**Background**

A rental firm hires out robot cells to warehouses for their busy seasons. It needs a robot arm with a vacuum gripper that takes mixed cartons off pallets. Arms change site several times a year, get hard use from untrained crews, and go out for welding jobs between seasons. The maker is a machine builder that mills, turns and cuts plate, and buys its castings.

**Goals**

- Lift cartons of up to 6 kg and 300 mm a side, by the top or a side face. The smallest face is 150 x 150 mm. Faces carry tape seams.
- Reach 1,450 mm from the base axis to the wrist, to the nearest 10 mm.
- Swing a full carton through half a turn in 2 s, and serve 300° round the base.
- On an emergency stop, hold position and keep the carton.
- Keep the axis positions through six months in store, unplugged.
- After a full-speed overrun of a main axis, return to work with small spares only.

**Constraints**

- 200 arms a year. Works cost of EUR 7,500 without the control cabinet.
- No money for steel dies or injection moulds. The mill's travel is shorter than a long robot link; longer work goes on a long table.
- At most 200 kg, moved by hoist.
- IP54 against warehouse dust.
- Supply: 380 V three-phase at the cabinet, drives of 4.25 kW in all, air at 6.5 bar through 6 mm tube.
- Tool face to ISO 9409-1-40-4-M6, for the firm's other tools.
- The firm's pedestals have four M16 anchors on a 314 mm square.
- For welding, the elbow carries a standard wire feeder: 24 V, 50 W, four M6 screws on 45 x 16 mm.

The designer's answer:

**Loads to design for**

I take the gripper as 3 kg, and the lower arm, elbow, forearm and wrist, with their drives, as 26, 15, 7 and 3 kg. The worst hold is the arm stretched level with a 300 mm carton on its end. The usual swing is at the same reach with the cups down.

**1. Six axes in series**

A four-axis palletizer with levelling links saves two drives, but its pad always faces down, so it can't take a carton by its side or aim a welding torch. Six axes in series can. J2 stands 175 mm ahead of J1, the lower arm is 610 mm, and J3 to the wrist is √(170² + 640²) = 662 mm. Together that is 1,447 mm.

**2. Drives sized axis by axis**

| Axis | Need, N m | Rated / peak, N m |
|---|---|---|
| J1 | 57 kg m² x 5 rad/s² = 285 | 490 / 1,225 |
| J2 | 44 kg m x 9.81 = 430 | 600 / 1,500 |
| J3 | 15.6 kg m x 9.81 = 153 | 240 / 610 |
| J4 | 26, tool square to the forearm | 39 / 98 |
| J5 | 2.7 kg m x 9.81 = 26 | 34 / 74 |
| J6 | 3, carton 50 mm off centre | 11 / 33 |

J1 and J2 have a 1.5 kW motor each, and J4 and J5 a 200 W one each, which keeps the kinds of spares few. With 750 W at J3 and 100 W at J6 the sum is 4.25 kW. J1 to J3 use cycloidal reducers, and the slim wrist axes strain wave units. Speed is tightest at J4: 430°/s x 81.1 needs 5,810 of the motor's 6,000 rpm.

The reducers' own bearings carry the links, helped at J5 by a ball bearing in the other cheek. J1's sees about 530 N m of tipping from arm and carton, to be confirmed against its catalogue. Of the output joints, J3's works hardest: 610 N m on eight M8 screws at 33 mm radius is 2.3 kN each, and friction holds about 4 kN.

**3. A way for sixteen leads**

A motor on J1's axis would block the leads, which would then have to loop outside through 340°. So J1's reducer is hollow, its motor stands beside it, and 24 and 72 teeth of module 2 join them. A fixed tube of 39 mm bore carries the leads, 49% full. J4 is built the same way, with a 24 mm bore.

Hollow drives at J2 and J3 would need a gear pair each. The cost aim decides against them: motor and reducer sit in line, and the leads cross outside in two loops of 34.5 mm conduit with swivelling ends. A torn loop can also be reached without opening a gearbox. Between the loops the leads run inside the lower arm.

**4. Iron inboard, aluminium outboard**

A kilogram at the wrist costs J2 12.5 N m; at the lower arm's middle it costs 3. So base, turret and lower arm are iron, stiffer and cheaper, and elbow housing, forearm, belt cover and wrist body are A356. All are sand castings: with 200 a year and no dies, only patterns and cores have to be paid for. The lower arm's walls are about 7 mm thick and the forearm's 5.

**5. A narrow wrist**

A 200 W motor is 98 mm long. In line with J5 it would stand over 60 mm out past the belt cover. It lies across the forearm instead, 192 mm back, and a 9 mm toothed belt drives J5. The J6 motor fits inside the wrist body. Two flat cables wind like a clock spring round J5 to feed it.

**6. Many small cups**

With four large cups, one on a tape seam costs a quarter of the grip. I use 72 bellows cups of 20 mm, each with a check valve. A centred 150 mm face covers 36 of them: 36 x 11 N = 396 N against a weight of 59 N. The 36 open cups leak 36 x 6 = 216 Nl/min before they shut, and the ejector draws 360. It sits on the vacuum chamber's lid, so the gripper needs only a 6 mm air tube and a signal lead.

**7. Stops that are spent, not castings**

J1's hook meets a soft 20 mm steel pin in a bolted holder, which should bend at about 20 kN over 18 mm and so take 360 J. At the 200°/s that J1's drive could reach, the arm with its tool stretched out would hold ½ x 66 x 3.49² = 402 J. So J1's servo driver is set to 120°/s for every move, which leaves ½ x 66 x 2.09² = 144 J. Rotor and gears, taken as 0.002 kg m² at 1,950 rpm, add 42 J, and the motor's push of 1,225 N m while the pin bends adds 115 J: 301 J in all. The lower arm passes close by, so the holder's screws are sunk. J2 and J3 meet 12 mm steel plates with eyes that crush, at about 18 and 8.5 kN. At their radii that is 2,290 and 790 N m, more than either drive can push, so driving gently onto a stop doesn't spend it. Over 14 and 9 mm they take 252 and 77 J. At full speed and torque J2's motor would push 1,500 x 14/127 = 165 J into its plate and its rotor bring 121 J, before the arm's own share. So J2's servo driver is set to 90°/s and 800 N m, and J3's to 90°/s and 300 N m. With the stretched arm and carton taken as 45 kg m² about J2 and 12 about J3, and the rotors as 0.002 and 0.0002, arm, rotor, motor and weight then bring 56 + 36 + 88 + 47 = 227 J to J2's plate, and 15 + 4 + 29 + 15 = 63 J to J3's.

**8. Life between hires**

- The cabinet's leads, air and earth all meet the arm at one plate on the base, and come off there.
- A board behind that plate takes an AA lithium cell for the encoders: 2,400 mAh / 0.2 mA = 12,000 h.
- Four M10 threads in the foot take eye bolts for the hoist.
- Notches and pin holes let a fitter zero each axis with a blade or gauge.
- The feeder stands on two milled posts on the elbow. A third, smaller hose clamp on the elbow cover stays free.

**Making**

- Castings: 1° or more of draft from the parting, openings that carry the cores, milled seats. The lower arm outgrows the mill's travel, so both hubs are milled in one set-up on the long table.
- Cable tubes, trunnion, motor flange, tool flange, adapter and wrist caps: turned.
- Gears: turned, hobbed, case-hardened, ground.
- Cover plates, brackets, stop plates and gaskets: laser-cut.
- Side and rear covers of the elbow housing, conduit clamps and swivels, cable cartridge and hub: nylon powder, which needs no mould.
- Vacuum chamber: milled from plate.
- Stop holder and gripper tubes: sawn and drilled.
- Bought: motors, reducers, belt, support bearing, seals, conduit, sockets, cups, ejector, feeder.

**Assembly and service**

1. Bolt the J1 reducer under the turret, lower both onto the base, and fit cable tube and bottom cover.
2. Fit the stop, the J1 motor, and the J2 reducer and motor.
3. Bolt on the lower arm with its stop plates, then the elbow with the J3 and J4 drives.
4. Bolt on the forearm. A straight driver reaches its twelve screws through the fork.
5. Set the wrist body in the fork; fit the J5 reducer, trunnion, J6 drive, and J5 motor and belt.
6. Draw the leads through, crimp their plugs, grease the gearboxes and close the covers, with the wrist caps bedded in sealing compound.
7. Fit feeder, conduit clamps, adapter, gripper plate and suction head.

In service, a J2 or J3 motor comes out with its input gear on its shaft. Its brake comes out too, and the arm would fall. So the service manual asks for the forearm to be stretched forward and slung from the hoist first, and for one motor at a time.

**Check against the brief**

- 6 kg, 300 mm cartons, top or side: met on holding torque (table above); the cups' grip on a side face, where the carton hangs across them, falls short on the smallest one. There 59 N x 0.15 m = 8.9 N m pulls the top row with 10 of its 11 N a cup, even at rest, far from twofold safety. Cups with more pull, or a ledge under the carton, have to be worked out, then tested.
- 150 mm face: 396 N by sum, over the 350 N that the swing asks before tipping. A seam that opens one row of six leaves 330 N, which misses it: stronger cups are needed, and seams to be tested with them.
- Reach: met, 1,447 mm.
- Half turn: met by sum for the drive, 1.9 s; the cups' grip falls short with a tall carton on the smallest face, and is otherwise to be tested. At 200°/s and full reach the carton would pull them outward with 6 x 1.45 x 3.49² = 106 N. With friction of 0.5 and twofold safety that asks 2 x (59 + 106/0.5) = 542 N, more than the 396 N of a 150 mm face. So J1 is set to 120°/s, and with a carton the controller holds it to 5 rad/s², which takes 180/120 + 0.4 = 1.9 s. The outward pull is then 38 N; with 6 x 1.45 x 5 = 44 N across it from speeding up or braking, that makes 58 N and asks 2 x (59 + 58/0.5) = 350 N. The test must include a 300 mm tall carton on a 150 mm face, which this sway also tips: 58 N x 0.15 m and the weight pull the corner cups with up to 16 N, over their 11 N, so its half turn waits for the stronger cups. With the tool stretched out, J1 needs about 66 x 5 = 330 of its 490 N m. The carton then rides at 1.8 m: 47 N pull it off the cups and √(59² + 54²) = 80 N drag it across them, which asks 2 x (47 + 80/0.5) = 414 N. The controller therefore draws a carton held by its side in to 1.2 m before the swing: 2 x (32 + 69/0.5) = 340 N.
- 300°: met, 340°.
- Emergency stop: every motor has a spring brake and the vacuum stays on; to be tested. If J1's brake matches its motor's 7.2 N m, it slows the arm and the rotor, which counts as 0.002 x 97.5² = 19 kg m², by 7.2 x 97.5 / (57 + 19) = 9 rad/s², and the cups are reckoned for 5. So the cabinet needs a stop that slows the drives before the brakes close, still to be worked out.
- Six months in store: met by sum, about 16 months.
- Overrun: to be tested. J1's stop pin is enough by sum, 301 J of its 360 J; the load on holder and hook as it bends has to be worked out. J2's and J3's plates are enough by sum too, 227 J of 252 J and 63 J of 77 J, at their drivers' limits of speed and torque.
- Mass: met, about 165 kg.
- IP54: missed at the lower arm, an open duct with only jacketed leads in it. Its two hub covers must close their pockets fully, on gaskets, with an entry that seals round the leads and still lets the conduit turn. That entry has to be worked out, and so have wider seats for the gaskets, as the pockets' tips leave only 2 mm. Set screws close the arm's four free pad threads. Elsewhere to be tested, first at the wrist caps, which have sealing compound but no gasket.
- Supply: met for power, 4.25 kW at 380 V. Air to be tested: the ejector needs 6 of the 6.5 bar, and the long 6 mm tube may use up the rest. Its loss at 105 Nl/min has to be worked out first; if it's too much, an ejector for less pressure must replace this one.
- Tool face, anchors, the feeder's seat and supply: met, with four M6 on a 40 mm circle, four 18 mm holes on a 314 mm square, four M6 on 45 x 16 mm, and 24 V at 2.1 A.
- Cost: not costed; castings and bought parts have yet to be priced against the EUR 7,500. Few motor sizes, outside cable loops and sand castings serve it.

Weak spots:

- J4 twists its leads 165° over 0.46 m, or 360° a metre, which is all that the cable allows. A cable for more twist, or a smaller range for J4, has to be settled before release.
- With this gripper the controller holds J5 to 97° above straight and 127° below, or the plate meets the forearm.
- J2 can reach below the foot, so on a floor the controller limits it.
- Thick places in the castings may hide voids; the first ones are sectioned before more are poured.

Open points, not yet in the model that follows:

- The lower arm's closed hub covers, with their gaskets and sealed entry, hold up its release.
- So does the load on J1's stop holder and hook, which may ask for stronger ones.
- So do the cups' grip on the smallest faces, and J4's cable or range.

design.py (build123d, millimetres) builds the pieces and their assembly, and ends with product, the parts list, where each made piece names the folder of its shop programs. Part 1 of 5:

FILE: design.py
"""Six-axis depalletizing arm of 1,450 mm reach, with a vacuum area gripper."""
import math
from collections import namedtuple
from functools import cache

from build123d import *


# ---------------------------------------------------------------- axes and pose
SHOULDER_X, SHOULDER_Z = 175, 400  # J2 from J1 and from the floor
ARM_LENGTH, ELBOW_OFFSET, WRIST_X = 610, 170, 640  # J2 to J3, J3 to J4, J3 to J5 along J4
ARM_Y = -100  # the lower arm's inner face
ARM_LEAN, FOREARM_RISE, TOOL_DIP = 27.2, 0.8, 47.5  # degrees: back from upright, above level, below level

NEAR, FAR, AHEAD, BEHIND, DOWN = Rot(90, 0, 0), Rot(-90, 0, 0), Rot(0, 90, 0), Rot(0, -90, 0), Rot(180, 0, 0)  # turn z to -y, +y, +x, -x, -z
ARM = Pos(SHOULDER_X, ARM_Y, SHOULDER_Z) * NEAR * Rot(0, 0, 90 + ARM_LEAN)  # x toward the elbow, z outward
ELBOW = Pos((ARM * Pos(ARM_LENGTH, 0, ARM_Y)).position) * Rot(0, -FOREARM_RISE, 0)  # origin on J3
BARREL = Pos(0, 0, ELBOW_OFFSET)
FOREARM = ELBOW * BARREL  # x along J4
WRIST = FOREARM * Pos(WRIST_X, 0, 0) * Rot(0, 90 + TOOL_DIP + FOREARM_RISE, 0)  # origin on J5, z along J6


def polar(radius, angle):
    return radius * math.cos(math.radians(angle)), radius * math.sin(math.radians(angle))


def bolt_circle(at, diameter, count, first=0.0):
    return [at * Pos(*polar(diameter / 2, first + 360 * k / count)) for k in range(count)]


def pattern(at, xs, ys):
    return [at * Pos(x, y) for y in ys for x in xs]


def raised(places, height):
    return [place * Pos(0, 0, height) for place in places]


def on(frame, places, height=0.0):
    return [frame * place * Pos(0, 0, height) for place in places]


# ---------------------------------------------------------------- shop standards
PITCH = {3: 0.5, 4: 0.7, 5: 0.8, 6: 1, 8: 1.25, 10: 1.5, 12: 1.75}
CLEARANCE = {3: 3.4, 4: 4.5, 5: 5.5, 6: 6.6, 8: 9, 10: 11, 12: 13.5, 16: 18}
COUNTERBORE = {4: 8, 5: 9, 6: 11, 12: 20}
CAP_HEAD = {3: 5.5, 4: 7, 5: 8.5, 6: 10, 8: 13, 10: 16, 12: 18}  # ISO 4762
CAP_KEY, LOW_KEY = {3: 2.5, 4: 3, 5: 4, 6: 5, 8: 6, 10: 8, 12: 10}, {3: 2, 4: 2.5, 5: 3, 12: 8}
KEYWAY = {3: (1.8, 1.4), 5: (3, 2.3), 6: (3.5, 2.8)}  # DIN 6885: depth in shaft and hub
DRAFT, STOCK = 1.5, 3  # castings lean from their parting
LEAD, PILOT_PLAY, SEAL_GRIP = 0.8, 0.04, 0.08  # lead-in chamfer, play of a spigot, oversize of seals and grommets
GASKET, SEATED, FOAM, FOAM_SEATED, FOAM_WIDTH = 1, 0.8, 3, 2, 3.5  # rubber and foam gaskets as cut and as squeezed
WASHERS = {4: (4.3, 9, SEATED), 5: (5.3, 10, 1)}  # ISO 7089; the M4 ones lie in the gaskets and carry the screws' load
PLUG, PLUG_PITCH = 10, 1  # DIN 908 grease plugs
SEAL_RING, PLUG_SEAT = 1.5, 18  # a plug's copper washer, and its spot face
CONDUIT, CONDUIT_BORE, CONDUIT_BARB = 34.5, 29, 32.5  # NW29 corrugated polyurethane conduit, and a barb that lies in one of its grooves
INLET_THREAD, INLET_PITCH, INLET_LENGTH, INLET_FLATS, INLET_HOLE, INLET_INSERT = 40, 1.5, 14, 46, 40.5, 33  # its M40 bulkhead fittings
NOTCH, NOTCH_DEPTH, GAUGE_PIN = 3, 2, 4  # at an axis' zero a blade fits two facing notches, or a pin two holes
BUFFER, BUFFER_GRIP, FACING, FACING_ARC = 24, 0.5, 2, (65, 135)  # polyurethane: a ring on the stop of J1, facings on those of J2 and J3
BOND, BOND_DEPTH, LUG_THICK, LUG_END = 5, 10, 0.8, Pos(9, 0, 12)  # earth screws and their bent ring terminals

# ---------------------------------------------------------------- bought drives
Motor = namedtuple("Motor", "frame plate stator brake encoder socket pilot spigot pcd screw shaft reach collar key key_length end ring cord")
MAIN_MOTOR = Motor(130, 12, 108, 43, 34, 107, 110, 6, 145, 8, 22, 55, 8, 6, 32, 8, 114, 2)
ELBOW_MOTOR = Motor(80, 8, 82, 34, 24, 64, 70, 3, 90, 6, 19, 35, 4, 6, 20, 6, 73, 2)
WRIST_MOTOR = Motor(60, 8, 50, 28, 20, 39, 50, 3, 70, 5, 14, 25, 4, 5, 16, 5, 52, 1.5)
FLANGE_MOTOR = Motor(40, 5, 52, 26, 18, 26, 30, 2.5, 46, 4, 8, 25, 3, 3, 10, 3, 33, 1.5)
# z = 0 is the back of the flange; back, front, face and floor are the ends of the body, the output face and the output's inner end
# A dowel clocks each link on its output, and an O-ring in the output's face holds the grease
Reducer = namedtuple("Reducer", "flange thick pcd screws screw body back front floor mouth out face bore out_pcd out_screws out_screw thread dowel ring cord rows ratio")
BASE_REDUCER = Reducer(222, 20, 204, 8, 10, 182, 22, 48, -16, 62, 170, 58, 45.4, 130, 8, 12, 24, 10, 106, 2, (2, 36), 32.5)
SHOULDER_REDUCER = Reducer(183, 20, 168, 12, 8, 152, 26, 34, -22, 100, 130, 42, 37, 100, 8, 12, 20, 8, 70, 2, (-4, 22), 121)
ELBOW_REDUCER = Reducer(133, 18, 120, 12, 6, 106, 24, 30, -20, 70, 90, 38, 31, 66, 8, 8, 15, 6, 48, 2, (-3, 20), 126)
ROLL_REDUCER = Reducer(115, 9, 102, 12, 4, 90, 27.5, 17, 2, 35.6, 76, 21, 29, 57, 12, 4, 9, 4, 33, 2, (9,), 50)
TILT_REDUCER = Reducer(93, 9, 83, 8, 4, 72, 7, 16, -2, 20.6, 58, 20.5, 12, 46, 8, 4, 9, 4, 19, 2, (6,), 80)
FLANGE_REDUCER = Reducer(86, 12, 76, 8, 4, 66, 4, 30, 14, 36.6, 48, 38, 14, 27, 4, 5, 9, 4, 16, 1.5, (22,), 50)
FLANGE_PILOT, FLANGE_RING = 58, (62, 1.5)  # the J6 unit's rear pilot, and the O-ring behind its flange
CASE_CORD, CASE_GROOVE = 3, 12  # O-rings round the cases, behind the flange
SEALED = (BASE_REDUCER, SHOULDER_REDUCER, ELBOW_REDUCER, ROLL_REDUCER)  # these share their grease with a housing
GREASE_WAYS = {SHOULDER_REDUCER: (Pos(-27, 0), 6), ELBOW_REDUCER: (Pos(-19.5, 0), 5)}  # spent grease leaves through the output, past the discs and bearings
INPUT_WEB, END_PLAY = 8, 0.5  # under the screw of an input gear; a hub stands this far over its shaft's end
END_WASHERS = {8: (28, 3), 5: (18, 2), 3: (12, 1.5)}
DOWEL_PLAY, DOWEL_ROOM = 0.1, 0.5  # a dowel is pressed half into the link, which spares the reducer's bearings; the output's hole is this much wider and deeper


def case_screws(unit, at):
    return bolt_circle(at, unit.pcd, unit.screws, 180 / unit.screws)


def output_screws(unit, at):
    return bolt_circle(at * Pos(0, 0, unit.face), unit.out_pcd, unit.out_screws, 180 / unit.out_screws)


def output_dowel(unit, at):
    return at * Pos(unit.out_pcd / 2, 0, unit.face)


def motor_screws(motor, at):
    return bolt_circle(at * DOWN, motor.pcd, 4, 45)


def key_place(motor):
    return Pos(motor.shaft / 2 - KEYWAY[motor.key][0], 0, motor.reach - motor.key_length / 2 - 2) * AHEAD


def power_socket(motor):
    return Pos(motor.socket, 0, 0.17 * motor.frame - motor.stator) * AHEAD


def encoder_socket(motor):
    return Pos(0.56 * motor.frame, 0, 0.1 * motor.frame - motor.stator - motor.brake - motor.encoder) * AHEAD


# ---------------------------------------------------------------- base
FOOT, FOOT_THICK, FOOT_CORNER, RELIEF, RELIEF_DEPTH = 392, 14, 30, 90, 4
ANCHOR_PITCH, ANCHOR_BOSS, ANCHOR_TOP, FOOT_DOWEL = 314, 56, 24, 10  # M16 anchors
DRUM, DRUM_TOP, DRUM_WALL = 334, 214, 9
LIP, LIP_TOP, LIP_GAP = 320, 220, 2  # labyrinth under the turret's rim
DECK_UNDER, DECK_TOP, DECK_BOSS, DECK_PILOT = 106, 126, 192, 4
PANEL_Y, PANEL_Z, PANEL_SIZE, PANEL_WINDOW, PANEL_THICK = 178, 64, (228, 84), (200, 58), 5  # connector plate
# The J1 stop is a soft steel pin in a bolted steel holder: past its buffer it bends at about 20 kN, takes an overrun's 301 J within 18 mm, and is then renewed
STOP_Y, STOP_Z, STOP_HOLDER, STOP_PITCH, STOP_WALL, STOP_D, STOP_LENGTH, STOP_RING = 171, 142, (100, 50, 40), (76, 26), 22, 20, 85, 20
STOP_SEAT, STOP_DRIFT, STOP_SINK = 45, 10, 15  # the pin stands on its bore's floor, over a hole for a drift; the screws are sunk, for the lower arm passes close by
LEDGE, LEDGE_TOP, FLOOR_D, FLOOR_THICK, FLOOR_Z, FLOOR_PCD = 280, 22, 312, 2, 5, 296  # the bottom cover lies above the reliefs
EYE_BOSS, EYE_THREAD = 30, 10  # for four DIN 580 eye bolts round the centre of mass, which come out once it is anchored
DRAIN_ANGLE, DRAIN_R, DRAIN_Z, DRAIN_SEAT, DRAIN_RIB, DRAIN_WAY = 45, 47, 116, 165.5, 20, 6  # J1's grease leaves under the reducer
DRAIN_DEPTH, DRAIN_FLAT = DRAIN_SEAT - DRAIN_R + DRAIN_WAY - 1, (15, 60)
ZERO_ANGLE, ZERO_FLAT, ZERO_HEIGHT, BASE_MIDDLE = -10, 164.5, 20, -90  # the flat under J1's notch; J1 is zeroed in the middle of its range
BASE_TUBE, BASE_TUBE_BORE, BASE_TUBE_FLANGE, BASE_TUBE_COLLAR, BASE_TUBE_TOP = 45, 39, 76, 5, 286
BASE_TUBE_SPIGOT, BASE_TUBE_PCD, BASE_TUBE_SEAT, TUBE_RING, TUBE_GROOVE = 48, 62, 10, (44, 2.5), (3, 6.5)
ANCHORS = pattern(Pos(0, 0, ANCHOR_TOP), (-ANCHOR_PITCH / 2, ANCHOR_PITCH / 2), (-ANCHOR_PITCH / 2, ANCHOR_PITCH / 2))
FOOT_DOWELS = pattern(DOWN, (-180, 180), (70,))
LIFTING_EYES = pattern(Pos(0, 0, ANCHOR_TOP), (-170, 170), (-112, 112))
FLOOR_SEAT = Pos(0, 0, FLOOR_Z + FLOOR_THICK + SEATED) * DOWN
FLOOR_HOLES = bolt_circle(Location(), FLOOR_PCD, 8, 22.5)
BASE_TOOLING = bolt_circle(Pos(0, 0, DECK_TOP), 256, 4, 45)  # hold it on the mill's table, and are then plugged
WEEP, WEEP_HOLE = Rot(0, 0, 135) * Pos(DRUM / 2, 0, DECK_TOP - 3.5) * AHEAD, (5, 20)  # drains the deck
BASE_ZERO = Rot(0, 0, ZERO_ANGLE) * Pos(LIP / 2 + 2, 0, DRUM_TOP)
BASE_BOND = Pos(0, DRAIN_R, DECK_UNDER) * DOWN * Rot(0, 0, -20)
BASE_TUBE_SCREWS = bolt_circle(Pos(0, 0, DECK_UNDER) * DOWN, BASE_TUBE_PCD, 4, 45)
PANEL = Pos(0, PANEL_Y, PANEL_Z) * FAR
PANEL_SCREWS = pattern(PANEL, (-107, 0, 107), (-35.5, 35.5))
STOP_PAD, STOP_BORE = Pos(0, STOP_Y, STOP_Z) * FAR, Pos(0, -STOP_HOLDER[1] / 2, STOP_HOLDER[2] / 2) * NEAR
STOP_HOLES = pattern(Location(), (-STOP_PITCH[0] / 2, STOP_PITCH[0] / 2), (-STOP_PITCH[1] / 2, STOP_PITCH[1] / 2))
BASE_STOP = STOP_PAD * STOP_BORE * Pos(0, 0, -STOP_SEAT)
PLATE = PANEL * Pos(0, 0, SEATED)
Socket = namedtuple("Socket", "at hole flange pitch")  # bayonet sockets; the one for power has shell size 36
SOCKETS, SOCKET_THICK, SOCKET_REAR = (Socket(Pos(-72, 0, PANEL_THICK), 53, 63.5, 49.2), Socket(Pos(-13, 0, PANEL_THICK), 40, 50, 40)), 4, 18
SOCKET_SCREWS = [screw for socket in SOCKETS for screw in bolt_circle(socket.at, socket.pitch * math.sqrt(2), 4, 45)]
AIR_INLET, AIR_HOLE, AIR_REAR, EARTH, EARTH_NUT = Pos(23, 11, PANEL_THICK), 14, 18, Pos(23, -14, PANEL_THICK), (8, 4.7)
BOARD_X, BOARD_SIZE, BOARD_THICK, BOARD_PITCH, STANDOFF = 65, (66, 48), 1.6, (58, 41), 10
BOARD_HOLES = pattern(Location(), (-BOARD_PITCH[0] / 2, BOARD_PITCH[0] / 2), (-BOARD_PITCH[1] / 2, BOARD_PITCH[1] / 2))
BOARD = PLATE * Pos(BOARD_X, 0, -STANDOFF) * DOWN
CELL_HOLDER, HOLDER_PEG = Pos(-26, 7), 2.6  # for one AA cell
BOARD_PLUGS, PLUG_HEIGHT = pattern(Location(), (-15, -1, 14), (-19.5,)), 7  # JST XH: two pins for the encoders, three for the monitor, so that the leads can't be swapped
HOLDER_PEGS = [CELL_HOLDER * Pos(2.75, 6), CELL_HOLDER * Pos(49.25, -6)]
STANDOFFS = [Pos(BOARD_X, 0) * hole for hole in BOARD_HOLES]
PLATE_HOLES = [PANEL.inverse() * screw for screw in PANEL_SCREWS]

# ---------------------------------------------------------------- turret
RIM_UNDER, RIM_TOP, RIM_WALL = 217, 267, 10
RIM = [(330, RIM_UNDER), (328, 223), (306, 244, 30), (276, RIM_TOP - 1, 12), (0, RIM_TOP + 3)]  # diameter, height, radius
# height, rear x, front x, depth toward the near side
TURRET_ROWS = [(250, -118, 138, 118), (266, -112, 141, 108), (279, -106, 162, 95), (294, -98, 197, 85), (316, -86, 228, 81), (336, -73, 242, 79),
               (356, -45, 250, 78), (380, -15, 254, 76), (404, 11, 254, 74), (428, 34, 251, 72), (456, 72, 240, 70), (478, 112, 222, 68)]
TURRET_BACK, TURRET_WALL, TURRET_FULL = 12, 11, 3.2
SHOULDER_HUB, SHOULDER_FACE, SHOULDER_SEAT, SHOULDER_MOTOR_Y, SHOULDER_BLEND = 224, -97, -62, 15, 5
SHOULDER_AXIS = Pos(SHOULDER_X, 0, SHOULDER_Z) * NEAR
TAIL_X, TAIL_Z, TAIL_WIDTH, TAIL_FLARE = -218, (219, 264), 96, (-178, 40, -112, 78)  # its flanks blend out into the rim: corner, radius, and the x and y that they aim at
SIDE_PAD_X, SIDE_PAD_TOP, SIDE_PAD_Y = (-131, -45), 247, -158
HOOK = [(150, 219), (185, 219), (185, 195), (197, 195), (198, 235), (178, 241), (150, 242)]
HOOK_WIDTHS = [(30, 194), (30, 215), (38, 219), (60, 219), (60, 243)]  # width and height: the finger meets the stop with upright flanks
STOP_BLOCK_R, STOP_BLOCK_ANGLE, STOP_BLOCK, STOP_BLOCK_Y = 113, 243, (56, 27), -99
MOTOR_DECK, BASE_MOTOR_ANGLE = 277, 81.6
BASE_MODULE, BASE_TEETH, BASE_BACKLASH = 2, (24, 72), 0.08
BASE_GEAR_Z, BASE_GEAR_WIDTH, BASE_GEAR_BORE, BASE_GEAR_PCD, BASE_GEAR_RECESS, BASE_GEAR_SINK = 224, 20, 60, 78, 100, 8
BASE_PINION_WIDTH, BASE_PINION_HUB, BASE_PINION_POCKET, GEAR_ROOM, GEAR_ROOF = 24, 36, 60, 160, 250
BASE_SEAL = (BASE_TUBE, 62, 8)
BASE_MOTOR_XY = polar(BASE_MODULE * sum(BASE_TEETH) / 2, BASE_MOTOR_ANGLE)
BASE_MOTOR = Pos(*BASE_MOTOR_XY, MOTOR_DECK) * Rot(0, 180, 0)  # sockets to the rear
BASE_UNIT_Z = DECK_TOP + BASE_REDUCER.face
BASE_UNIT = Pos(0, 0, BASE_UNIT_Z) * Rot(0, 0, BASE_MOTOR_ANGLE) * DOWN
BASE_GEAR = Pos(0, 0, BASE_GEAR_Z) * Rot(0, 0, BASE_MOTOR_ANGLE)
BASE_GEAR_SCREWS = bolt_circle(Location(), BASE_GEAR_PCD, 6)
BASE_ROTOR = BASE_MOTOR * Rot(0, 0, 180 / BASE_TEETH[0] - BASE_MOTOR_ANGLE)  # a gap faces the gear
BRIDGE, BRIDGE_THICK, BRIDGE_HOLE = Pos(0, 0, MOTOR_DECK + MAIN_MOTOR.plate), 3, 44  # holds the harness over the J1 tube
BRIDGE_OUTLINE = [(-48, 53, 4), (-48, 26, 8), (-31, 4, 8), (-31, -31, 26), (31, -31, 26), (31, 4, 8), (76, 26, 8), (76, 53, 4)]
BRIDGE_EYE = BRIDGE * Pos(0, 0, BRIDGE_THICK)
BRIDGE_SEAL = (49, 58, 17)  # a foam ring closes the gap over the tube
RIM_EYE, RIM_HOLE, RIM_RUN = Pos(-106, 42, RIM_TOP - 1), 36, (122, 229)  # the harness runs under the rim to its first clamp
RIM_SLOPE = math.degrees(math.atan2(RIM[2][0] - RIM[3][0], 2 * (RIM[3][1] - RIM[2][1])))
RIM_THREADS = [Rot(0, 0, angle) * Pos(RIM[2][0] / 2, 0, RIM[2][1]) * Rot(0, 90 - RIM_SLOPE, 0) * Pos(-up, 0) for angle, up in ((243, 20), (258, 16), (322, 10))]
DRAIN = Rot(0, 0, BASE_MOTOR_ANGLE - DRAIN_ANGLE) * Pos(DRAIN_SEAT, 0, DRAIN_Z) * AHEAD
DRAIN_MOUTH = BASE_UNIT * Pos(*polar(DRAIN_R, DRAIN_ANGLE), BASE_REDUCER.face)
TURRET_ZERO = Rot(0, 0, ZERO_ANGLE - BASE_MIDDLE) * Pos(LIP / 2 - 2, 0, RIM_UNDER) * DOWN
SHOULDER_ZERO = SHOULDER_AXIS * Rot(0, 0, STOP_BLOCK_ANGLE) * Pos(STOP_BLOCK_R - 20, 0, -STOP_BLOCK_Y)
SHOULDER_UNIT = Pos(0, SHOULDER_SEAT, 0) * SHOULDER_AXIS
SHOULDER_OUTPUT = SHOULDER_UNIT * Rot(0, 0, 90 + ARM_LEAN)
SHOULDER_MOTOR = Pos(0, SHOULDER_MOTOR_Y, 0) * SHOULDER_AXIS * Rot(0, 0, 90)  # sockets up
SHOULDER_PLUGS = [SHOULDER_MOTOR * DOWN * Pos(*polar(87, angle)) for angle in (27, 180)]  # filler at the top, drain at the bottom
BASE_PLUGS = [Pos(*polar(43, angle), MOTOR_DECK) for angle in (195, 325)]
TURRET_TOOLING = [Pos(*polar(128, angle), RIM_TOP) for angle in (35, 145)] + [Pos(TAIL_X + 25, 0, TAIL_Z[1])]  # M8; hold it on the mill's table
GATE_FLAT = SHOULDER_AXIS * Pos(SHOULDER_HUB / 2 - 1, 0, 12)  # where the gate is dressed
CLAMP_PAD_Y = -169
TURRET_BRACKET = Pos(10, CLAMP_PAD_Y, 247) * NEAR * Rot(0, 0, 200)

# ---------------------------------------------------------------- lower arm
# an outline: (x, y, radius, from, to) of a round end, the points of a side, the other end, the other side
ARM_OUTLINE = ((0, 0, 98, 100, 288), [(76, -79), (117, -68), (193, -53), (267, -42), (340, -34), (411, -31), (477, -36), (523, -46), (557, -59)],
               (ARM_LENGTH, 0, 76, -114, 78), [(559, 88), (494, 98), (413, 107), (330, 113), (245, 116), (176, 116), (90, 112), (34, 105)])
ARM_CROWN = ((0, 0, 86, 100, 288), [(72, -68), (114, -57), (191, -42), (266, -31), (339, -23), (411, -20), (479, -25), (526, -35), (562, -50)],
             (ARM_LENGTH, 0, 66, -114, 78), [(559, 70), (494, 69), (413, 67), (330, 64), (245, 62), (176, 62), (90, 69), (34, 81)])
ARM_CREASE = [(640, -99), (597, -73), (551, -46), (483, -10), (412, 20), (346, 41), (280, 58), (213, 71), (133, 80), (53, 84), (0, 83), (-70, 79)]
ARM_UNDER, ARM_PARTING, ARM_FLANK, ARM_TOP, ARM_WALL, ARM_STEP = 2, 28, 46, 74, 7, 3
ARM_PILOT, ARM_FLANGE, COVER_SEAT, HUB_COVER_THICK = 4, 22, 64, 5
Hub = namedtuple("Hub", "at angle radius tip tip_radius cut well pad bracket unit")  # a teardrop pocket and what lies in it
SHOULDER_END = Hub(Location(), 13, 71, 95, 31, 96, 122, 150, 64, SHOULDER_REDUCER)
ELBOW_END = Hub(Pos(ARM_LENGTH, 0, 0), 161, 56, 73, 28, 82, 92, 110, 46, ELBOW_REDUCER)
ARM_PADS = [Pos(183, 39, 78) * Rot(0, 0, 101), Pos(467, 43, 78) * Rot(0, 0, 72)]
PAD_SIZE, PAD_PITCH = (42, 15), 28
PAD_HOLES = [hole for pad in ARM_PADS for hole in pattern(pad, (-PAD_PITCH / 2, PAD_PITCH / 2), (0,))]
ARM_HOLDS = [*PAD_HOLES[:2], PAD_HOLES[3], Pos(*polar(112, 6)), Pos(*polar(112, 20)), ELBOW_END.at * Pos(*polar(88, 166.5))]  # under the pads, and in the throats beside both hubs
ARM_TOOLING = [Pos(hole.position.X, hole.position.Y, ARM_UNDER) * DOWN for hole in ARM_HOLDS]  # hold it on the mill's table
ARM_WINDOWS, WINDOW = [Pos(x, y, ARM_UNDER) * DOWN for x, y in ((215, 34), (425, 28))], 40  # carry the core; fingers draw the harness through the first, and it leaves by the second
# The stops of J2 and J3 are steel plates with an eye at each end, which an overrun crushes; the plate is then renewed
# J2's eyes give at 18 kN and take 252 J over 14 mm. J3's give at 8.5 kN, more than its drive can push, and take 77 J over 9 mm
Stop = namedtuple("Stop", "at radius angle wall outline screws")
STOP_PLATE, STOP_EYE, STOP_SCREW, STOP_BOSS, STOP_BOSS_DEPTH = 12, 30, 12, 26, 18
SHOULDER_STOP = Stop(Rot(0, 0, 11.8) * DOWN, 127, 34, 7, [(96, 52), (129, 70, 8), (150, 36, 20)], pattern(Location(), (123,), (-42, 42)))
ELBOW_STOP = Stop(ELBOW_END.at * Rot(0, 0, 166.7) * DOWN, 93, 19, 5, [(74, 15), (110, 22.5, 2), (113, 33, 3), (142, 33, 8)], pattern(Location(), (125,), (-16, 16)))
STOPS = (SHOULDER_STOP, ELBOW_STOP)
ARM_STOPS = [stop.at * screw for stop in STOPS for screw in stop.screws]
ARM_ZEROS = [Rot(0, 0, STOP_BLOCK_ANGLE - 90) * Pos(90, 0, 4) * DOWN, ELBOW_END.at * Pos(68, 0, 4) * DOWN]  # arm upright, forearm square to it
ARM_BOND = Rot(0, 0, SHOULDER_END.angle) * Pos(20, 0, ARM_FLANGE)
ARM_PLUGS = [hub.at * GREASE_WAYS[hub.unit][0] * Pos(0, 0, ARM_FLANGE) for hub in (SHOULDER_END, ELBOW_END)]  # grease outlets, under the hub covers
COVER_NOTCH, COVER_NOTCH_AT = 10, (74, 29)  # the nicks beside the elbow cover's tip
BRACKET_THICK, BRACKET_FOOT, BRACKET_TAB, BRACKET_NECK, BRACKET_PITCH = 3, (36, 19), (56, 26), 10, 20
CLAMP_WIDTH, CLAMP_EAR, CLAMP_PITCH, CLAMP_Z = 14, 5, 46, 18
SADDLE, HARNESS_SADDLE = (25, 4), (32.4, 3)  # opening and wall; the two clamps that carry the harness are wider
SWIVEL_WAIST, SWIVEL_COLLAR, SWIVEL_NOSE, SWIVEL_SOCKET, SWIVEL_TOP, SWIVEL_PLAY, SWIVEL_SLIT = 32, 35, 13, 40, 46, 0.3, (1.5, 15)  # a conduit's end turns in each of them
CLAMP_AXIS, CLAMP_SPAN, CONDUIT_HOLE = Pos(HARNESS_SADDLE[0] / 2, 0), (1, BRACKET_TAB[1]), SWIVEL_COLLAR + 1
BRACKET_HOLES = pattern(Location(), (-12.5,), (-BRACKET_PITCH / 2, BRACKET_PITCH / 2))
CLAMP = Pos(0, 0, CLAMP_Z) * AHEAD
CLAMP_HOLES = pattern(CLAMP, (0,), (-CLAMP_PITCH / 2, CLAMP_PITCH / 2))


def hub_cover_place(hub):
    return hub.at * Pos(0, 0, COVER_SEAT) * Rot(0, 0, hub.angle)


def hub_cover_screws(hub):
    return [Pos(*polar(hub.radius - 6, a), HUB_COVER_THICK) for a in (60, 180, 300)]


def hub_bracket(hub):
    return Pos(hub.bracket, 0, HUB_COVER_THICK)


def hub_screws(hub):
    return output_screws(hub.unit, hub.at * Pos(0, 0, ARM_FLANGE - hub.unit.face))


def hub_output(hub):
    return hub.at * Pos(0, 0, ARM_PILOT - hub.unit.face)


# ---------------------------------------------------------------- elbow
ELBOW_HUB, ELBOW_FACE, ELBOW_SEAT, ELBOW_MOTOR_Y, ELBOW_WALL = 148, -97, -66, 14, 6
NECK_OUTLINE = ((0, 0, 68, 82, 292), [(76, -42), (120, -12), (167, 34), (200, 79), (211, 108)], (164, 150, 50, -12, 184), [(113, 122), (107, 98), (93, 81), (68, 70), (40, 66)])
NECK_Y, NECK_BLENDS = (-62, 12), (4, 3)
NECK_RAMP = [(109, 82), (165, 78), (183, 116), (126, 116)]  # rises from the neck to the side cover's collar
BARREL_REAR, BARREL_FRONT, BARREL_KNEE, BARREL_D, BARREL_NOSE = 84, 232, 182, 140, 124
BULGE_X, BULGE_Y, BULGE_HEIGHT = 215, 108, 98  # room for the J4 motor
BULKHEAD, BULKHEAD_THICK = 173, 8
COLLAR_X, COLLAR_SIZE, COLLAR_CORNERS, COLLAR_Y, SIDE_COVER_DEPTH = 161, (124, 116), (22, 34), -72, 22
SIDE_COVER_RIM, SIDE_COVER_TOP, SIDE_COVER_SHIFT, REAR_COVER_DEPTH, REAR_COVER_BOSS, PRINT_WALL = 10, (102, 94), (1, 4), 14, 54, 2.5
DIMPLES = pattern(BARREL * NEAR, (92,), (-14, 3, 33, 50))
POST_XS, POST_WIDTH, POST_Y, POST_TOP = (112, 157), 14, (-38, 58), 80
STOP_PINS, STOP_PIN, STOP_WEB, STOP_PIN_Y = [(95, 14), (92, 44)], 15, 14, -99  # radius and angle; they are the corners of one solid block on the hub
STOP_STEPS = [(0, 95), (7.5, 90)]  # the block and its buttress: how far each reaches past the pins' centres, and its height
HUB_RIBS = [(74, 11), (102, 11), (160, 11), (182, 38)]  # angle and width of the ribs round the hub
NECK_PAD = Pos(139, NECK_Y[0] - 2, 30) * NEAR * Rot(0, 0, 44)
NECK_PAD_HOLES = pattern(NECK_PAD, (-16, 16), (0,))
NECK_INLET, INLET_SEAT = Pos(132, NECK_Y[1] + 1, 51) * FAR, 54  # the conduit ends on the far side, where the lower arm never passes
NECK_WINDOW, NECK_HOLE = Pos(94, NECK_Y[1], 5) * FAR, 24  # way of the J3 motor's leads
ELBOW_ZERO = NEAR * Rot(0, 0, 90) * Pos(ELBOW_HUB / 2 - 9, 0, -ELBOW_FACE)
ROLL_MODULE, ROLL_TEETH, ROLL_BACKLASH, ROLL_GEAR_WIDTH, ROLL_GEAR_BORE, ROLL_PINION_HUB = 1, (45, 73), 0.05, 12, 29, 24
ROLL_INPUT, ROLL_INPUT_PCD, ROLL_INPUT_END, ROLL_GEAR_PILOT, ROLL_GEAR_HUB, ROLL_PINION_WIDTH = 42, 35.5, 33.5, 3, 50, 13
ROLL_TUBE, ROLL_TUBE_BORE, ROLL_TUBE_FLANGE, ROLL_TUBE_COLLAR, ROLL_TUBE_REAR = 28, 24, 66, 3, 164
ROLL_SEAL, ROLL_SEAL_X, BUNG_LENGTH, BUNG_GRIP = (ROLL_TUBE, 40, 7), 169, 8, 1.2
ROLL_MOTOR_Y = ROLL_MODULE * sum(ROLL_TEETH) / 2
ELBOW_UNIT = Pos(0, ELBOW_SEAT, 0) * NEAR
ELBOW_OUTPUT = ELBOW_UNIT * Rot(0, 0, 90 + ARM_LEAN - FOREARM_RISE)
ELBOW_MOTOR_AT = Pos(0, ELBOW_MOTOR_Y, 0) * NEAR
ELBOW_PLUGS = [ELBOW_MOTOR_AT * DOWN * Pos(0, y) for y in (-49, 49)]
ROLL_UNIT = BARREL * Pos(BARREL_FRONT, 0, 0) * AHEAD
ROLL_MOTOR = BARREL * Pos(BULKHEAD, ROLL_MOTOR_Y, 0) * AHEAD * Rot(0, 0, -90)  # sockets toward the axis
ROLL_GEAR = ROLL_UNIT * Pos(0, 0, -ROLL_INPUT_END - ROLL_GEAR_WIDTH) * Rot(0, 0, 90)
ROLL_GEAR_SCREWS = bolt_circle(DOWN, ROLL_INPUT_PCD, 4, 45)
ROLL_ROTOR = ROLL_MOTOR * Rot(0, 0, 180 / ROLL_TEETH[0])  # a gap faces the gear
ROLL_PLUGS, ROLL_PLUG_BOSS = pattern(BARREL * Pos(0, BULGE_Y - 1.5, 0) * FAR, (195,), (-26, 26)), 11  # grease in over the J4 gears, and out under them
ROLL_ZERO = ROLL_UNIT * Rot(0, 0, 90) * Pos(BARREL_NOSE / 2 - 2, 0)
SIDE_COVER_FLAT = (34, 17)  # width and height of the flat that faces J3
SIDE_COVER = BARREL * Pos(COLLAR_X, COLLAR_Y, 0) * NEAR
SIDE_COVER_SCREWS = [Pos(x, y) for x, y in ((-47, 44), (47, 44), (-44, -40), (44, -40))]
REAR_COVER = BARREL * Pos(BARREL_REAR, 0, 0) * BEHIND
REAR_COVER_SCREWS = [Pos(x, y) for x, y in ((-43, -43), (43, -43), (-41, ROLL_MOTOR_Y), (41, ROLL_MOTOR_Y))]
COVER_FLANGE, COVER_FOOT = 6, 8
BULKHEAD_BOSS, BULKHEAD_THREAD = (16, 14), 7.5  # blind, so that the J4 gears keep their grease
GEAR_RELIEF, GEAR_RELIEF_D = BARREL * Pos(BULKHEAD + 12, 0, 0) * AHEAD, 80  # the bosses are milled clear of the J4 gear
FEEDER = BARREL * Pos(sum(POST_XS) / 2, -35, POST_TOP) * NEAR  # y up, z out of its face
FEEDER_OUTLINE, FEEDER_THICK, FEEDER_RELIEF, FEEDER_FOOT = [(46, 0), (60, 27), (60, 60), (45, 75)], 25, 4, 6
FEEDER_ROLLS, FEEDER_ROLL_D, FEEDER_HUB = pattern(Location(), (-26.5, 26.5), (27.5,)), 31, 13
FEEDER_STUDS, FEEDER_STUD_LENGTH = [(Pos(way * x, y, FEEDER_RELIEF), size) for x, y, size in ((53, 44, 5), (8.5, 63, 5), (40, 69, 3), (26.5, 5, 3)) for way in (-1, 1)], 8
FEEDER_ARMS = [[(2, 57), (17, 46), (35, 46), (46, 61), (44, 74), (2, 74)], [(47, 31), (59, 29), (59, 57), (49, 60), (45, 50)]]
FEEDER_RODS, FEEDER_ROD, FEEDER_ROD_END, FEEDER_KNOB = [Pos(55 * way, 56, -8) * Rot(0, 0, 25 * way) * FAR for way in (-1, 1)], (11, 24), (6, 10), (14, 20)
FEEDER_SCREWS = pattern(BARREL * Pos(0, 0, POST_TOP), POST_XS, (34, 50))
FEEDER_LEAD = BARREL * Pos(POST_XS[1], -22, POST_TOP)

# ---------------------------------------------------------------- forearm
BEAM_OUTLINE = ((265, 21, 18, 180, 270), [(324, 3), (365, 3), (406, 1), (447, -3), (487, -9), (528, -18), (569, -32)], (WRIST_X, 0, 63, -136, 110),
                [(590, 70), (550, 82), (509, 90), (468, 96), (428, 100), (387, 102), (346, 102), (308, 102), (284, 99), (264, 85), (253, 63), (248, 40)])
BEAM_CROWN = ((277, 44, 8, 180, 270), [(324, 36), (365, 36), (406, 34), (447, 30), (487, 25), (528, 15), (572, -8)], (WRIST_X, 0, 54, -136, 110),
              [(588, 57), (547, 66), (506, 73), (466, 79), (427, 83), (387, 85), (346, 85), (312, 85), (295, 83), (281, 75), (273, 64), (270, 54)])
BEAM_NEAR, BEAM_FLANK, BEAM_JOINT, BEAM_WALL = -84, -66, 63, 5
BELT_COVER_TOP, BELT_COVER_FLANK, BELT_COVER_WALL, BELT_COVER_SEAT = 98, 84, 4, 80
SKIRT_X, SKIRT_DEPTH, ROOT_WALL, ROOT_BORE = 234, 13, 10, 40
GUSSET = [(248, -63), (262, -44), (283, -22), (304, -6), (328, 6)]
CHANNEL_END, CHANNEL_WIDTH, CHANNEL_TOP, CHANNEL_HOLE_X, CHANNEL_HOLE = 395, 72, 36, 345, 32  # open beneath
DUCT, DUCT_BORE, DUCT_BEND, DUCT_SEAT = 33, 25, 32, 6  # a rubber elbow takes the leads across it, from the J4 tube to the hole in its roof
TROUGH_TOP, TROUGH_END, DRIVER_HOLE = 4.5, 550, 8  # a trough and plugged holes let a straight driver reach the J4 screws through the fork
FORK_RADIUS, FORK_GAP, CHEEK_WALL = 100, 90, 7
CAP, CAP_THICK, CAP_SINK, CAP_MOUTH, CAP_SPIGOT, CAP_PCD = 100, 3, 2, 82, 3, 91
BEARING, BEARING_GRIP = (60, 78, 10), 0.02  # its outer ring floats in a through bore: the J5 reducer locates the wrist
BEARING_Y, BEARING_CORED = -47, 66
CARTRIDGE_FLOOR, CARTRIDGE_BORE, CARTRIDGE_EAR, CARTRIDGE_EARS = 5, 60, (14, 8, 2.5), bolt_circle(Location(), CAP_MOUTH - 2, 2, 95)
RIBBON, RIBBON_WIDTH, RIBBON_SLOT, RIBBON_Z, RIBBON_ENTRY, RIBBON_BEND = 1.2, 9, 3, 12, 230, (6, 120)  # two flat cables cross J5
GRIP_D, GRIP_POCKET, GRIP_LENGTH = 8, 7.6, 14  # a slit rubber plug pinches them at each end of their coil
RIBBON_LIP = 5  # from the outer grip to the blunt end of the lip between slot and bore
SPOOL, SPOOL_FLANGE, SPOOL_HEIGHT, SPOOL_SPIGOT, SPOOL_EYE, SPOOL_ANGLE = 26, 2.5, 17.5, 6, 12, 280  # the hub that they wind on
COIL_RADII = (CARTRIDGE_BORE - RIBBON_SLOT) / 2, (SPOOL + RIBBON_SLOT) / 2
OUTER_GRIP = Rot(0, 0, RIBBON_ENTRY) * Pos(COIL_RADII[0], -21) * Rot(0, 0, 90)  # x along the cables
SPOOL_BEND = Rot(0, 0, SPOOL_ANGLE) * Pos(COIL_RADII[1] - RIBBON_BEND[0] - 0.2, 0)
INNER_GRIP = SPOOL_BEND * Rot(0, 0, RIBBON_BEND[1]) * Pos(RIBBON_BEND[0], 0) * Rot(0, 0, 90)
SPOOL_WAY, SPOOL_SCREWS = INNER_GRIP * Pos(11.5, 0), bolt_circle(Location(), TILT_REDUCER.out_pcd, 2, 45)
COUPLER, COUPLER_SIZE, COUPLER_EAR, COUPLER_THREAD = Pos(522, BEAM_NEAR + 11, 47) * FAR, (24, 24, 14), 3, 6  # the J6 leads plug into the flat cables here
COUPLER_HOLES = pattern(Location(), (0,), (-17, 17))
EAR_DEPTH = CAP_SPIGOT + CARTRIDGE_EAR[2] + 0.3
BELT_PITCH, BELT_TEETH, BELT_WIDTH, PULLEY_TEETH, BELT_ANGLE = 3, 160, 9, 32, 166
BELT_CENTRES = (BELT_TEETH - PULLEY_TEETH) * BELT_PITCH / 2
PULLEY_FACE, PULLEY_RIM, PULLEY_HUB, PULLEY_LENGTH, PULLEY_Y = 10.3, 1.2, 24, 20, 69.5
MOTOR_PLATE, MOTOR_PLATE_THICK, MOTOR_PLATE_SCREWS, MOTOR_PLATE_TRAVEL = (110, 66), 6, (84, 50), (5, 2)  # in to lay the belt on, out to tighten it
TILT_AXIS = Pos(WRIST_X, 0, 0) * NEAR
ROOT = Pos(BARREL_FRONT, 0, 0) * AHEAD * Rot(0, 0, 180 / ROLL_REDUCER.out_screws)  # two of its screws lie level with the axis
ROOT_FACE = BARREL_FRONT + ROLL_REDUCER.face
DUCT_MOUTH, CHANNEL_EYE = Pos(ROOT_FACE + ROOT_WALL + ROLL_TUBE_COLLAR - DUCT_SEAT, 0, 0) * AHEAD, Pos(CHANNEL_HOLE_X, 0, CHANNEL_TOP) * DOWN
FORK_DRIVERS = [Pos(WRIST_X - math.sqrt(FORK_RADIUS ** 2 - z ** 2), y, z) * AHEAD for _, y, z in (tuple(at.position) for at in output_screws(ROLL_REDUCER, ROOT)) if z > TROUGH_TOP]
CHANNEL_DRIVERS = [Pos(CHANNEL_END, at.position.Y, at.position.Z) * BEHIND for at in FORK_DRIVERS]
SKIRT_ZERO = Pos(SKIRT_X, BARREL_NOSE / 2 - 6, 0) * BEHIND * Rot(0, 0, 90)
TILT_UNIT = Pos(0, FORK_GAP / 2 + CHEEK_WALL + TILT_REDUCER.thick, 0) * TILT_AXIS
BELT_LINE = Pos(WRIST_X, 0, 0) * FAR * Rot(0, 0, -BELT_ANGLE)  # x toward the motor, z to the far side
TILT_INPUT = BELT_LINE * Pos(0, 0, BEAM_JOINT)
TILT_MOTOR = TILT_INPUT * Pos(BELT_CENTRES, 0, 0)
PULLEY = Pos(0, 0, PULLEY_Y - BEAM_JOINT)
PULLEY_SCREW = Pos(0, PULLEY_HUB / 2, PULLEY_LENGTH - 3.7) * FAR
PLATE_SCREWS = pattern(Location(), (-MOTOR_PLATE_SCREWS[0] / 2, MOTOR_PLATE_SCREWS[0] / 2), (-MOTOR_PLATE_SCREWS[1] / 2, MOTOR_PLATE_SCREWS[1] / 2))
BELT_COVER_SCREWS = [Pos(x, BEAM_JOINT, z) * FAR * Rot(0, 0, -outward) for x, z, outward in ((257, 30, 180), (300, 94, 96), (385, 95, 90), (545, 76, 76), (671, 46, 56), (671, -46, -56), (560, -21, -110), (375, 10, -92))]
BELT_COVER_NOTCHES = [screw * Pos(5, 0, BELT_COVER_SEAT - BEAM_JOINT) for screw in BELT_COVER_SCREWS]
BEARING_SEAT = Pos(0, BEARING_Y, 0) * TILT_AXIS
CARTRIDGE = BEARING_SEAT * Pos(0, 0, BEARING[2])
NEAR_CAP = Pos(WRIST_X, BEAM_NEAR + CAP_SINK, 0) * NEAR
FAR_CAP = Pos(WRIST_X, BELT_COVER_TOP - CAP_SINK, 0) * FAR
CAP_SCREWS = bolt_circle(Location(), CAP_PCD, 3, 60)
TILT_GAUGE, TILT_GAUGE_DEPTH = NEAR_CAP * Pos(CAP_PCD / 2, 0), -BEAM_NEAR - FORK_GAP / 2  # under the cap; the pin enters the wrist when it is straight
GAUGE_RIB, MOUTH_DEPTH = 12, CARTRIDGE.position.Y - NEAR_CAP.position.Y  # the gauge hole runs in a rib, shut off from the hollow
HOSE_EXIT, HOSE_HOLE = Pos(305, BELT_COVER_TOP, 60) * FAR, 20  # far behind the belt
HOSE_CLAMP, HOSE_CLAMP_SIZE, HOSE_BOSS, HOSE_PITCH = HOSE_EXIT * Pos(90, 0), (16, 36, 10), 12, 7  # takes the pull of the gripper's coiled hose and lead
HOSE_CLAMP_HOLES = pattern(Location(), (0,), (-13, 13))
HOSE_CLAMP_SCREWS = on(HOSE_CLAMP, HOSE_CLAMP_HOLES)

# ---------------------------------------------------------------- wrist and gripper
WRIST_D, WRIST_NOSE, WRIST_TAIL, WRIST_FRONT, WRIST_ROOM, WRIST_SIDE, WRIST_BOSS = 76, 86, -57, 51, 62, 43.5, 72
WRIST_SEAT, WRIST_PILOT, ACCESS = 33.5, 3, 8  # screw heads inside the wrist
TRUNNION_SPIGOT, TRUNNION_BORE, TRUNNION_FLANGE, TRUNNION_COLLAR, TRUNNION_SINK = 34, 28, 66, 4, 4.5
TRUNNION_LENGTH = -BEARING_Y + BEARING[2] - WRIST_SIDE + TRUNNION_COLLAR
TRUNNION = Pos(0, -WRIST_SIDE, 0) * NEAR
TRUNNION_SCREWS = bolt_circle(Location(), TILT_REDUCER.out_pcd, 4)
TILT_OUTPUT = Pos(0, TILT_UNIT.position.Y, 0) * NEAR
SPACER_THICK, SPACER_SPIGOT, SPACER_PILOT = 8, 64, 4
FLANGE_UNIT = Pos(0, 0, WRIST_FRONT + SPACER_THICK)
FLANGE_MOTOR_AT = Pos(0, 0, WRIST_FRONT - SPACER_PILOT) * Rot(0, 0, -90)  # leads toward the trunnion
TOOL_D, TOOL_THICK, TOOL_PCD, TOOL_RECESS, TOOL_RECESS_DEPTH, TOOL_DOWEL = 50, 13, 40, 25, 4, 6  # ISO 9409-1-40-4-M6
TOOL_SPIGOT, TOOL_SINK, TOOL_CLOCK = 3, 8.5, Rot(0, 0, -22.5)  # its screws stand between the standard's holes
TOOL = FLANGE_UNIT * Pos(0, 0, FLANGE_REDUCER.face)
TOOL_SCREWS = output_screws(FLANGE_REDUCER, TOOL_CLOCK * Pos(0, 0, -FLANGE_REDUCER.face))
TOOL_KEY = TOOL_CLOCK * Pos(FLANGE_REDUCER.out_pcd / 2, 0)
TOOL_OUTPUT = FLANGE_UNIT * TOOL_CLOCK
WRIST_GAUGE, GAUGE_DEPTH = Pos(0, -WRIST_NOSE / 2, CAP_PCD / 2) * NEAR, 4
SPACER_GAUGE, TOOL_GAUGE = Pos(-WRIST_NOSE / 2, 0, SPACER_PILOT + SPACER_THICK / 2) * BEHIND, Pos(0, TOOL_D / 2, TOOL_THICK / 2) * FAR  # a two-pin gauge spans them at J6's zero
TOOL_THREADS, TOOL_PIN = bolt_circle(Location(), TOOL_PCD, 4, 45), Pos(TOOL_PCD / 2, 0)
ADAPTER_D, ADAPTER_THICK, ADAPTER_SINK, ADAPTER_PILOT = 74, 12, 7, 20
ADAPTER = TOOL * Pos(0, 0, TOOL_THICK)
ADAPTER_THREADS = bolt_circle(Location(), 62, 4)
GRIPPER_LENGTH, GRIPPER_WIDTH, GRIPPER_PLATE = 260, 146, 5  # width
TUBE, TUBE_WALL, TUBE_X, TUBE_TOP_Y, TUBE_FOOT_Y, TUBE_ACCESS = 40, 2, 107, 50, 65, 9
CHAMBER_LENGTH, CHAMBER_THICK, CHANNEL, CHANNEL_DEPTH, CROSS_CHANNEL, CROSS_DEPTH, LID = 250, 10, 8, 5, 12, 6.5, 3
GROOVE_LINE, GROOVE_CORNER, GROOVE_WIDTH, SEAL_WIDTH = (242, 120), 6, 4, 2.6  # the lid's gasket
CUP_D, CUP_HEIGHT, CUP_STEM, CUP_PITCH, CUP_COUNT = 20, 26, 5, (20.5, 21), (12, 6)  # rows across
GRIPPER = ADAPTER * Pos(0, 0, ADAPTER_THICK)
LID_AT = GRIPPER * Pos(0, 0, GRIPPER_PLATE + TUBE)
CHAMBER = LID_AT * Pos(0, 0, LID)
CUP_XS, CUP_YS = ([(k - (n - 1) / 2) * step for k in range(n)] for n, step in zip(CUP_COUNT, CUP_PITCH))
CUPS = pattern(Pos(0, 0, CHAMBER_THICK), CUP_XS, CUP_YS)
LID_SCREWS = pattern(DOWN, (-62, -20, 20, 62), (-TUBE_FOOT_Y, TUBE_FOOT_Y))
TUBE_SCREWS = pattern(DOWN, (-TUBE_X, TUBE_X), (-TUBE_FOOT_Y, TUBE_FOOT_Y))

TUBE_BOLTS = pattern(DOWN, (-TUBE_X, TUBE_X), (-TUBE_TOP_Y, TUBE_TOP_Y))
RIVET_NUT = (7, 9, 12, 6)  # body, countersunk head, length and thread of the M5 rivet nuts
EJECTOR_SIZE, EJECTOR_FOOT, SUCTION_PORT, EJECTOR_RING = (26, 120, 24), (140, 5), 14, (17, 2)  # the ejector sits on the lid, over the cross channel
EJECTOR_SCREWS, EJECTOR_PLUG = pattern(DOWN, (0,), (-TUBE_FOOT_Y, TUBE_FOOT_Y)), Pos(-EJECTOR_SIZE[0] / 2, -22, 14) * BEHIND
AIR_PORT, SIGNAL_PORT = pattern(DOWN, (0, -20), (-CUP_YS[-1],))  # its air and its lead pass the gripper plate
GLAND_THREAD, GLAND_PITCH, GLAND_HEIGHT = 12, 1.5, 15
SWIVEL_HEIGHT, SWIVEL_REACH = 14, 22  # the hose's swivel in the gripper plate
END_PLUG, END_PLUG_THREAD, GAUGE_WAY = Pos(CHAMBER_LENGTH / 2, CUP_YS[0], 4.5) * AHEAD, 5, (2.5, 9.5)  # closes the gauge port


# ================================================================ features
def rounded_polygon(corners, plane=Plane.XY):
    """A sketch through (u, v) corners; a third number rounds that corner."""
    with BuildSketch(plane) as sketch:
        Polygon(*[c[:2] for c in corners], align=None)
        for u, v, radius in (c for c in corners if len(c) == 3):
            fillet(sketch.vertices().sort_by_distance((u, v, 0))[0], radius)
    return sketch.sketch


def turned(profile, *places, mode=Mode.ADD):
    """Revolves (diameter, height) corners about the z of each place."""
    solid = Solid.revolve(rounded_polygon([(c[0] / 2, *c[1:]) for c in profile], Plane.XZ).face(), 360, Axis.Z)
    add([solid.moved(place) for place in places or [Location()]], mode=mode)


def disc(diameter, low, high, *places, mode=Mode.ADD):
    turned([(0, low), (diameter, low), (diameter, high), (0, high)], *places, mode=mode)


def boss(diameter, low, high, *places, edge=2):
    """A cast boss, with its draft and a rounded top edge."""
    turned([(0, low), (diameter + 2 * (high - low) * math.tan(math.radians(DRAFT)), low), (diameter, high, edge), (0, high)], *places)


def drilled(places, diameter, depth, above=0):
    disc(diameter, -depth, above, *places, mode=Mode.SUBTRACT)


def bored(places, diameter, depth, above=0, lead=LEAD):
    """A seat with a lead-in chamfer."""
    mouth = diameter + 2 * lead
    turned([(0, -depth), (diameter, -depth), (diameter, -lead), (mouth, 0), *[(mouth, above)] * bool(above), (0, above)], *places, mode=Mode.SUBTRACT)


def tap_drill(size, pitch=None):
    return round(size - (pitch or PITCH[size]) + 0.001, 1)


def drill_depth(size, depth, pitch=None):
    return depth + math.ceil(2 * (pitch or PITCH[size]))


def tapped(places, size, depth):
    """A blind thread, with the tap drill's run-on below it."""
    core, deep = tap_drill(size), drill_depth(size, depth)
    turned([(0, -deep), (core, -deep), (core, -depth), (size, -depth), (size, 0), (0, 0)], *places, mode=Mode.SUBTRACT)


def counterbored(places, size, sink, depth, above=0):
    turned([(0, -depth), (CLEARANCE[size], -depth), (CLEARANCE[size], -sink), (COUNTERBORE[size], -sink), (COUNTERBORE[size], above), (0, above)], *places, mode=Mode.SUBTRACT)


def countersink(size):
    return round(2.24 * size + 0.05, 1)  # ISO 10642


def countersunk(places, size, depth):
    hole, mouth = CLEARANCE[size], countersink(size)
    turned([(0, -depth), (hole, -depth), (hole, (hole - mouth) / 2), (mouth, 0), (0, 0)], *places, mode=Mode.SUBTRACT)


def prism(sketch, low, high, *places, mode=Mode.ADD):
    solid = Solid.extrude(sketch.face().moved(Pos(0, 0, low)), (0, 0, high - low))
    add([solid.moved(place) for place in places or [Location()]], mode=mode)


def drafted(sketch, low, high, at=Location(), mode=Mode.ADD):
    """Extrudes a sketch both ways from the parting at its z = 0, with draft."""
    for height in (h for h in (low, high) if h):
        face = sketch.face() if height > 0 else -sketch.face()
        add(Solid.extrude_taper(face, Vector(0, 0, height), DRAFT).moved(at), mode=mode)


def mirrored(corners):
    """A whole outline from the corners of its half above the x axis."""
    return [*[(x, -y, *radius) for x, y, *radius in corners], *corners[::-1]]


def rectangle(x0, x1, y0, y1, radius=0.0):
    return rounded_polygon([(x, y, radius) if radius else (x, y) for x, y in ((x0, y0), (x1, y0), (x1, y1), (x0, y1))])


def centred(size, radius=0.0, grow=0.0):
    return rectangle(-size[0] / 2 - grow, size[0] / 2 + grow, -size[1] / 2 - grow, size[1] / 2 + grow, radius)


def oblong(length, width):
    with BuildSketch() as sketch:
        SlotOverall(length, width)
    return sketch.sketch


def notched(place, length):
    """A zero notch, along the place's x."""
    prism(oblong(length + NOTCH, NOTCH), -NOTCH_DEPTH, NOTCH_DEPTH + 1, place * Pos(length / 2, 0), mode=Mode.SUBTRACT)


def dowel_hole(unit, at):
    """The link's H7 hole for the dowel of that reducer's output."""
    drilled([output_dowel(unit, at)], unit.dowel, 0, unit.dowel)


def keyed(motor, low, high, at=Location()):
    """The keyway of a hub on that motor's shaft."""
    prism(rectangle(0, motor.shaft / 2 + KEYWAY[motor.key][1], -motor.key / 2, motor.key / 2), low, high, at, mode=Mode.SUBTRACT)


def gear_outline(module, teeth, backlash):
    """Involute teeth of 20 degrees, the first on x."""
    pitch, pressure = module * teeth / 2, math.radians(20)
    base, tip, root = pitch * math.cos(pressure), pitch + module, pitch - 1.25 * module
    involute = lambda angle: math.tan(angle) - angle
    half = lambda r: math.degrees((math.pi * module / 2 - backlash) / (2 * pitch) + involute(pressure) - involute(math.acos(min(1, base / r))))
    radii, edges = (root, pitch - 0.1 * module, tip), []
    for k in range(teeth):
        turn = 360 * k / teeth
        up, down = ([polar(r, turn + way * half(r)) for r in radii[::-way]] for way in (-1, 1))
        edges += [Edge.make_three_point_arc(*up), Edge.make_line(up[-1], down[0]), Edge.make_three_point_arc(*down), Edge.make_line(down[-1], polar(root, turn + 360 / teeth - half(root)))]
    return Face(Wire(edges))


def between(a, b, share):
    return [between(u, v, share) for u, v in zip(a, b)] if isinstance(a, (tuple, list)) else a + (b - a) * share


def link_wire(outline, z, inset=0.0, kink=False):
    """A link's outline at a height, drawn in by inset. Its sides leave the round ends smoothly, or the second with a kink."""
    ends, edges = outline[0::2], []
    for k, ((x, y, r, first, last), points) in enumerate(zip(ends, outline[1::2])):
        on = lambda end, angle, by=inset: Vector(end[0], end[1], z) + Vector(*polar(end[2] - by, angle))
        other = ends[1 - k]
        row = [on(ends[k], last, 0), *[Vector(*p, z) for p in points], on(other, other[3], 0)]
        inward = [Vector(0, 0, 1).cross(((b - a).normalized() + (c - b).normalized()).normalized()) for a, b, c in zip(row, row[1:], row[2:])]
        ways = [Vector(*polar(1, last + 90)), Vector(*polar(1, other[3] + 90))]
        if kink:
            ways[1 - k] = (row[-1] - row[-2] if k == 0 else row[1] - row[0]).normalized()
        edges += [Edge.make_three_point_arc(on(ends[k], first), on(ends[k], (first + last) / 2), on(ends[k], last)),
                  Edge.make_spline([on(ends[k], last), *[p + n * inset for p, n in zip(row[1:], inward)], on(other, other[3])], ways)]
    return Wire(edges)


def crown_wires(outline, crown, flank, top, inset=0.0, kink=False):
    """The sections over which a link's flank rolls over into its crown."""
    return [link_wire(between(outline, crown, share), flank + (top - flank) * rise, inset * (1 - 0.5 * rise), kink) for share, rise in ((0, 0), (0.13, 0.34), (0.37, 0.63), (0.67, 0.85), (1, 1))]


def edge_wires(outline, flank, face, inset, kink=False):
    """The sections of a rounded edge between a flank and a flat face."""
    return [link_wire(outline, flank + (face - flank) * rise, inset + abs(face - flank) * share, kink) for share, rise in ((0, 0), (0.1, 0.42), (0.36, 0.76), (0.8, 1))]


def skin(*stages):
    """One solid from lofts that follow on from each other."""
    lofts = [Solid.make_loft(wires, ruled=len(wires) == 2) for wires in stages]
    return lofts[0].fuse(*lofts[1:], glue=True) if lofts[1:] else lofts[0]


def lean(height):
    return abs(height) * math.tan(math.radians(DRAFT))


# ================================================================ base
@cache
def base_form():
    """The base as the pattern forms it, with its machining stock."""
    slope = (DRUM_TOP - FOOT_THICK) * math.tan(math.radians(1))
    with BuildPart() as form:
        drafted(centred((FOOT, FOOT), FOOT_CORNER), 0, FOOT_THICK + STOCK, Pos(0, 0, -STOCK))
        turned([(0, 0), (DRUM + 30, 0), (DRUM + 29, FOOT_THICK), (DRUM + slope, FOOT_THICK, 9), (DRUM - slope, LIP_TOP + STOCK), (0, LIP_TOP + STOCK)])
        boss(ANCHOR_BOSS, -ANCHOR_TOP + 2, 2, *ANCHORS, edge=1)
        boss(EYE_BOSS, -ANCHOR_TOP + 2, 2, *LIFTING_EYES, edge=1)
        drafted(rectangle(-PANEL_SIZE[0] / 2 - 5, PANEL_SIZE[0] / 2 + 5, 60, PANEL_Y + STOCK + 2, 5), 0, PANEL_Z + PANEL_SIZE[1] / 2 + 2)
        drafted(rectangle(-STOP_HOLDER[0] / 2 - 12, STOP_HOLDER[0] / 2 + 12, 130, STOP_Y + 7, 7), 0, STOP_Z + STOP_HOLDER[1] / 2 + 5)
    return form.part
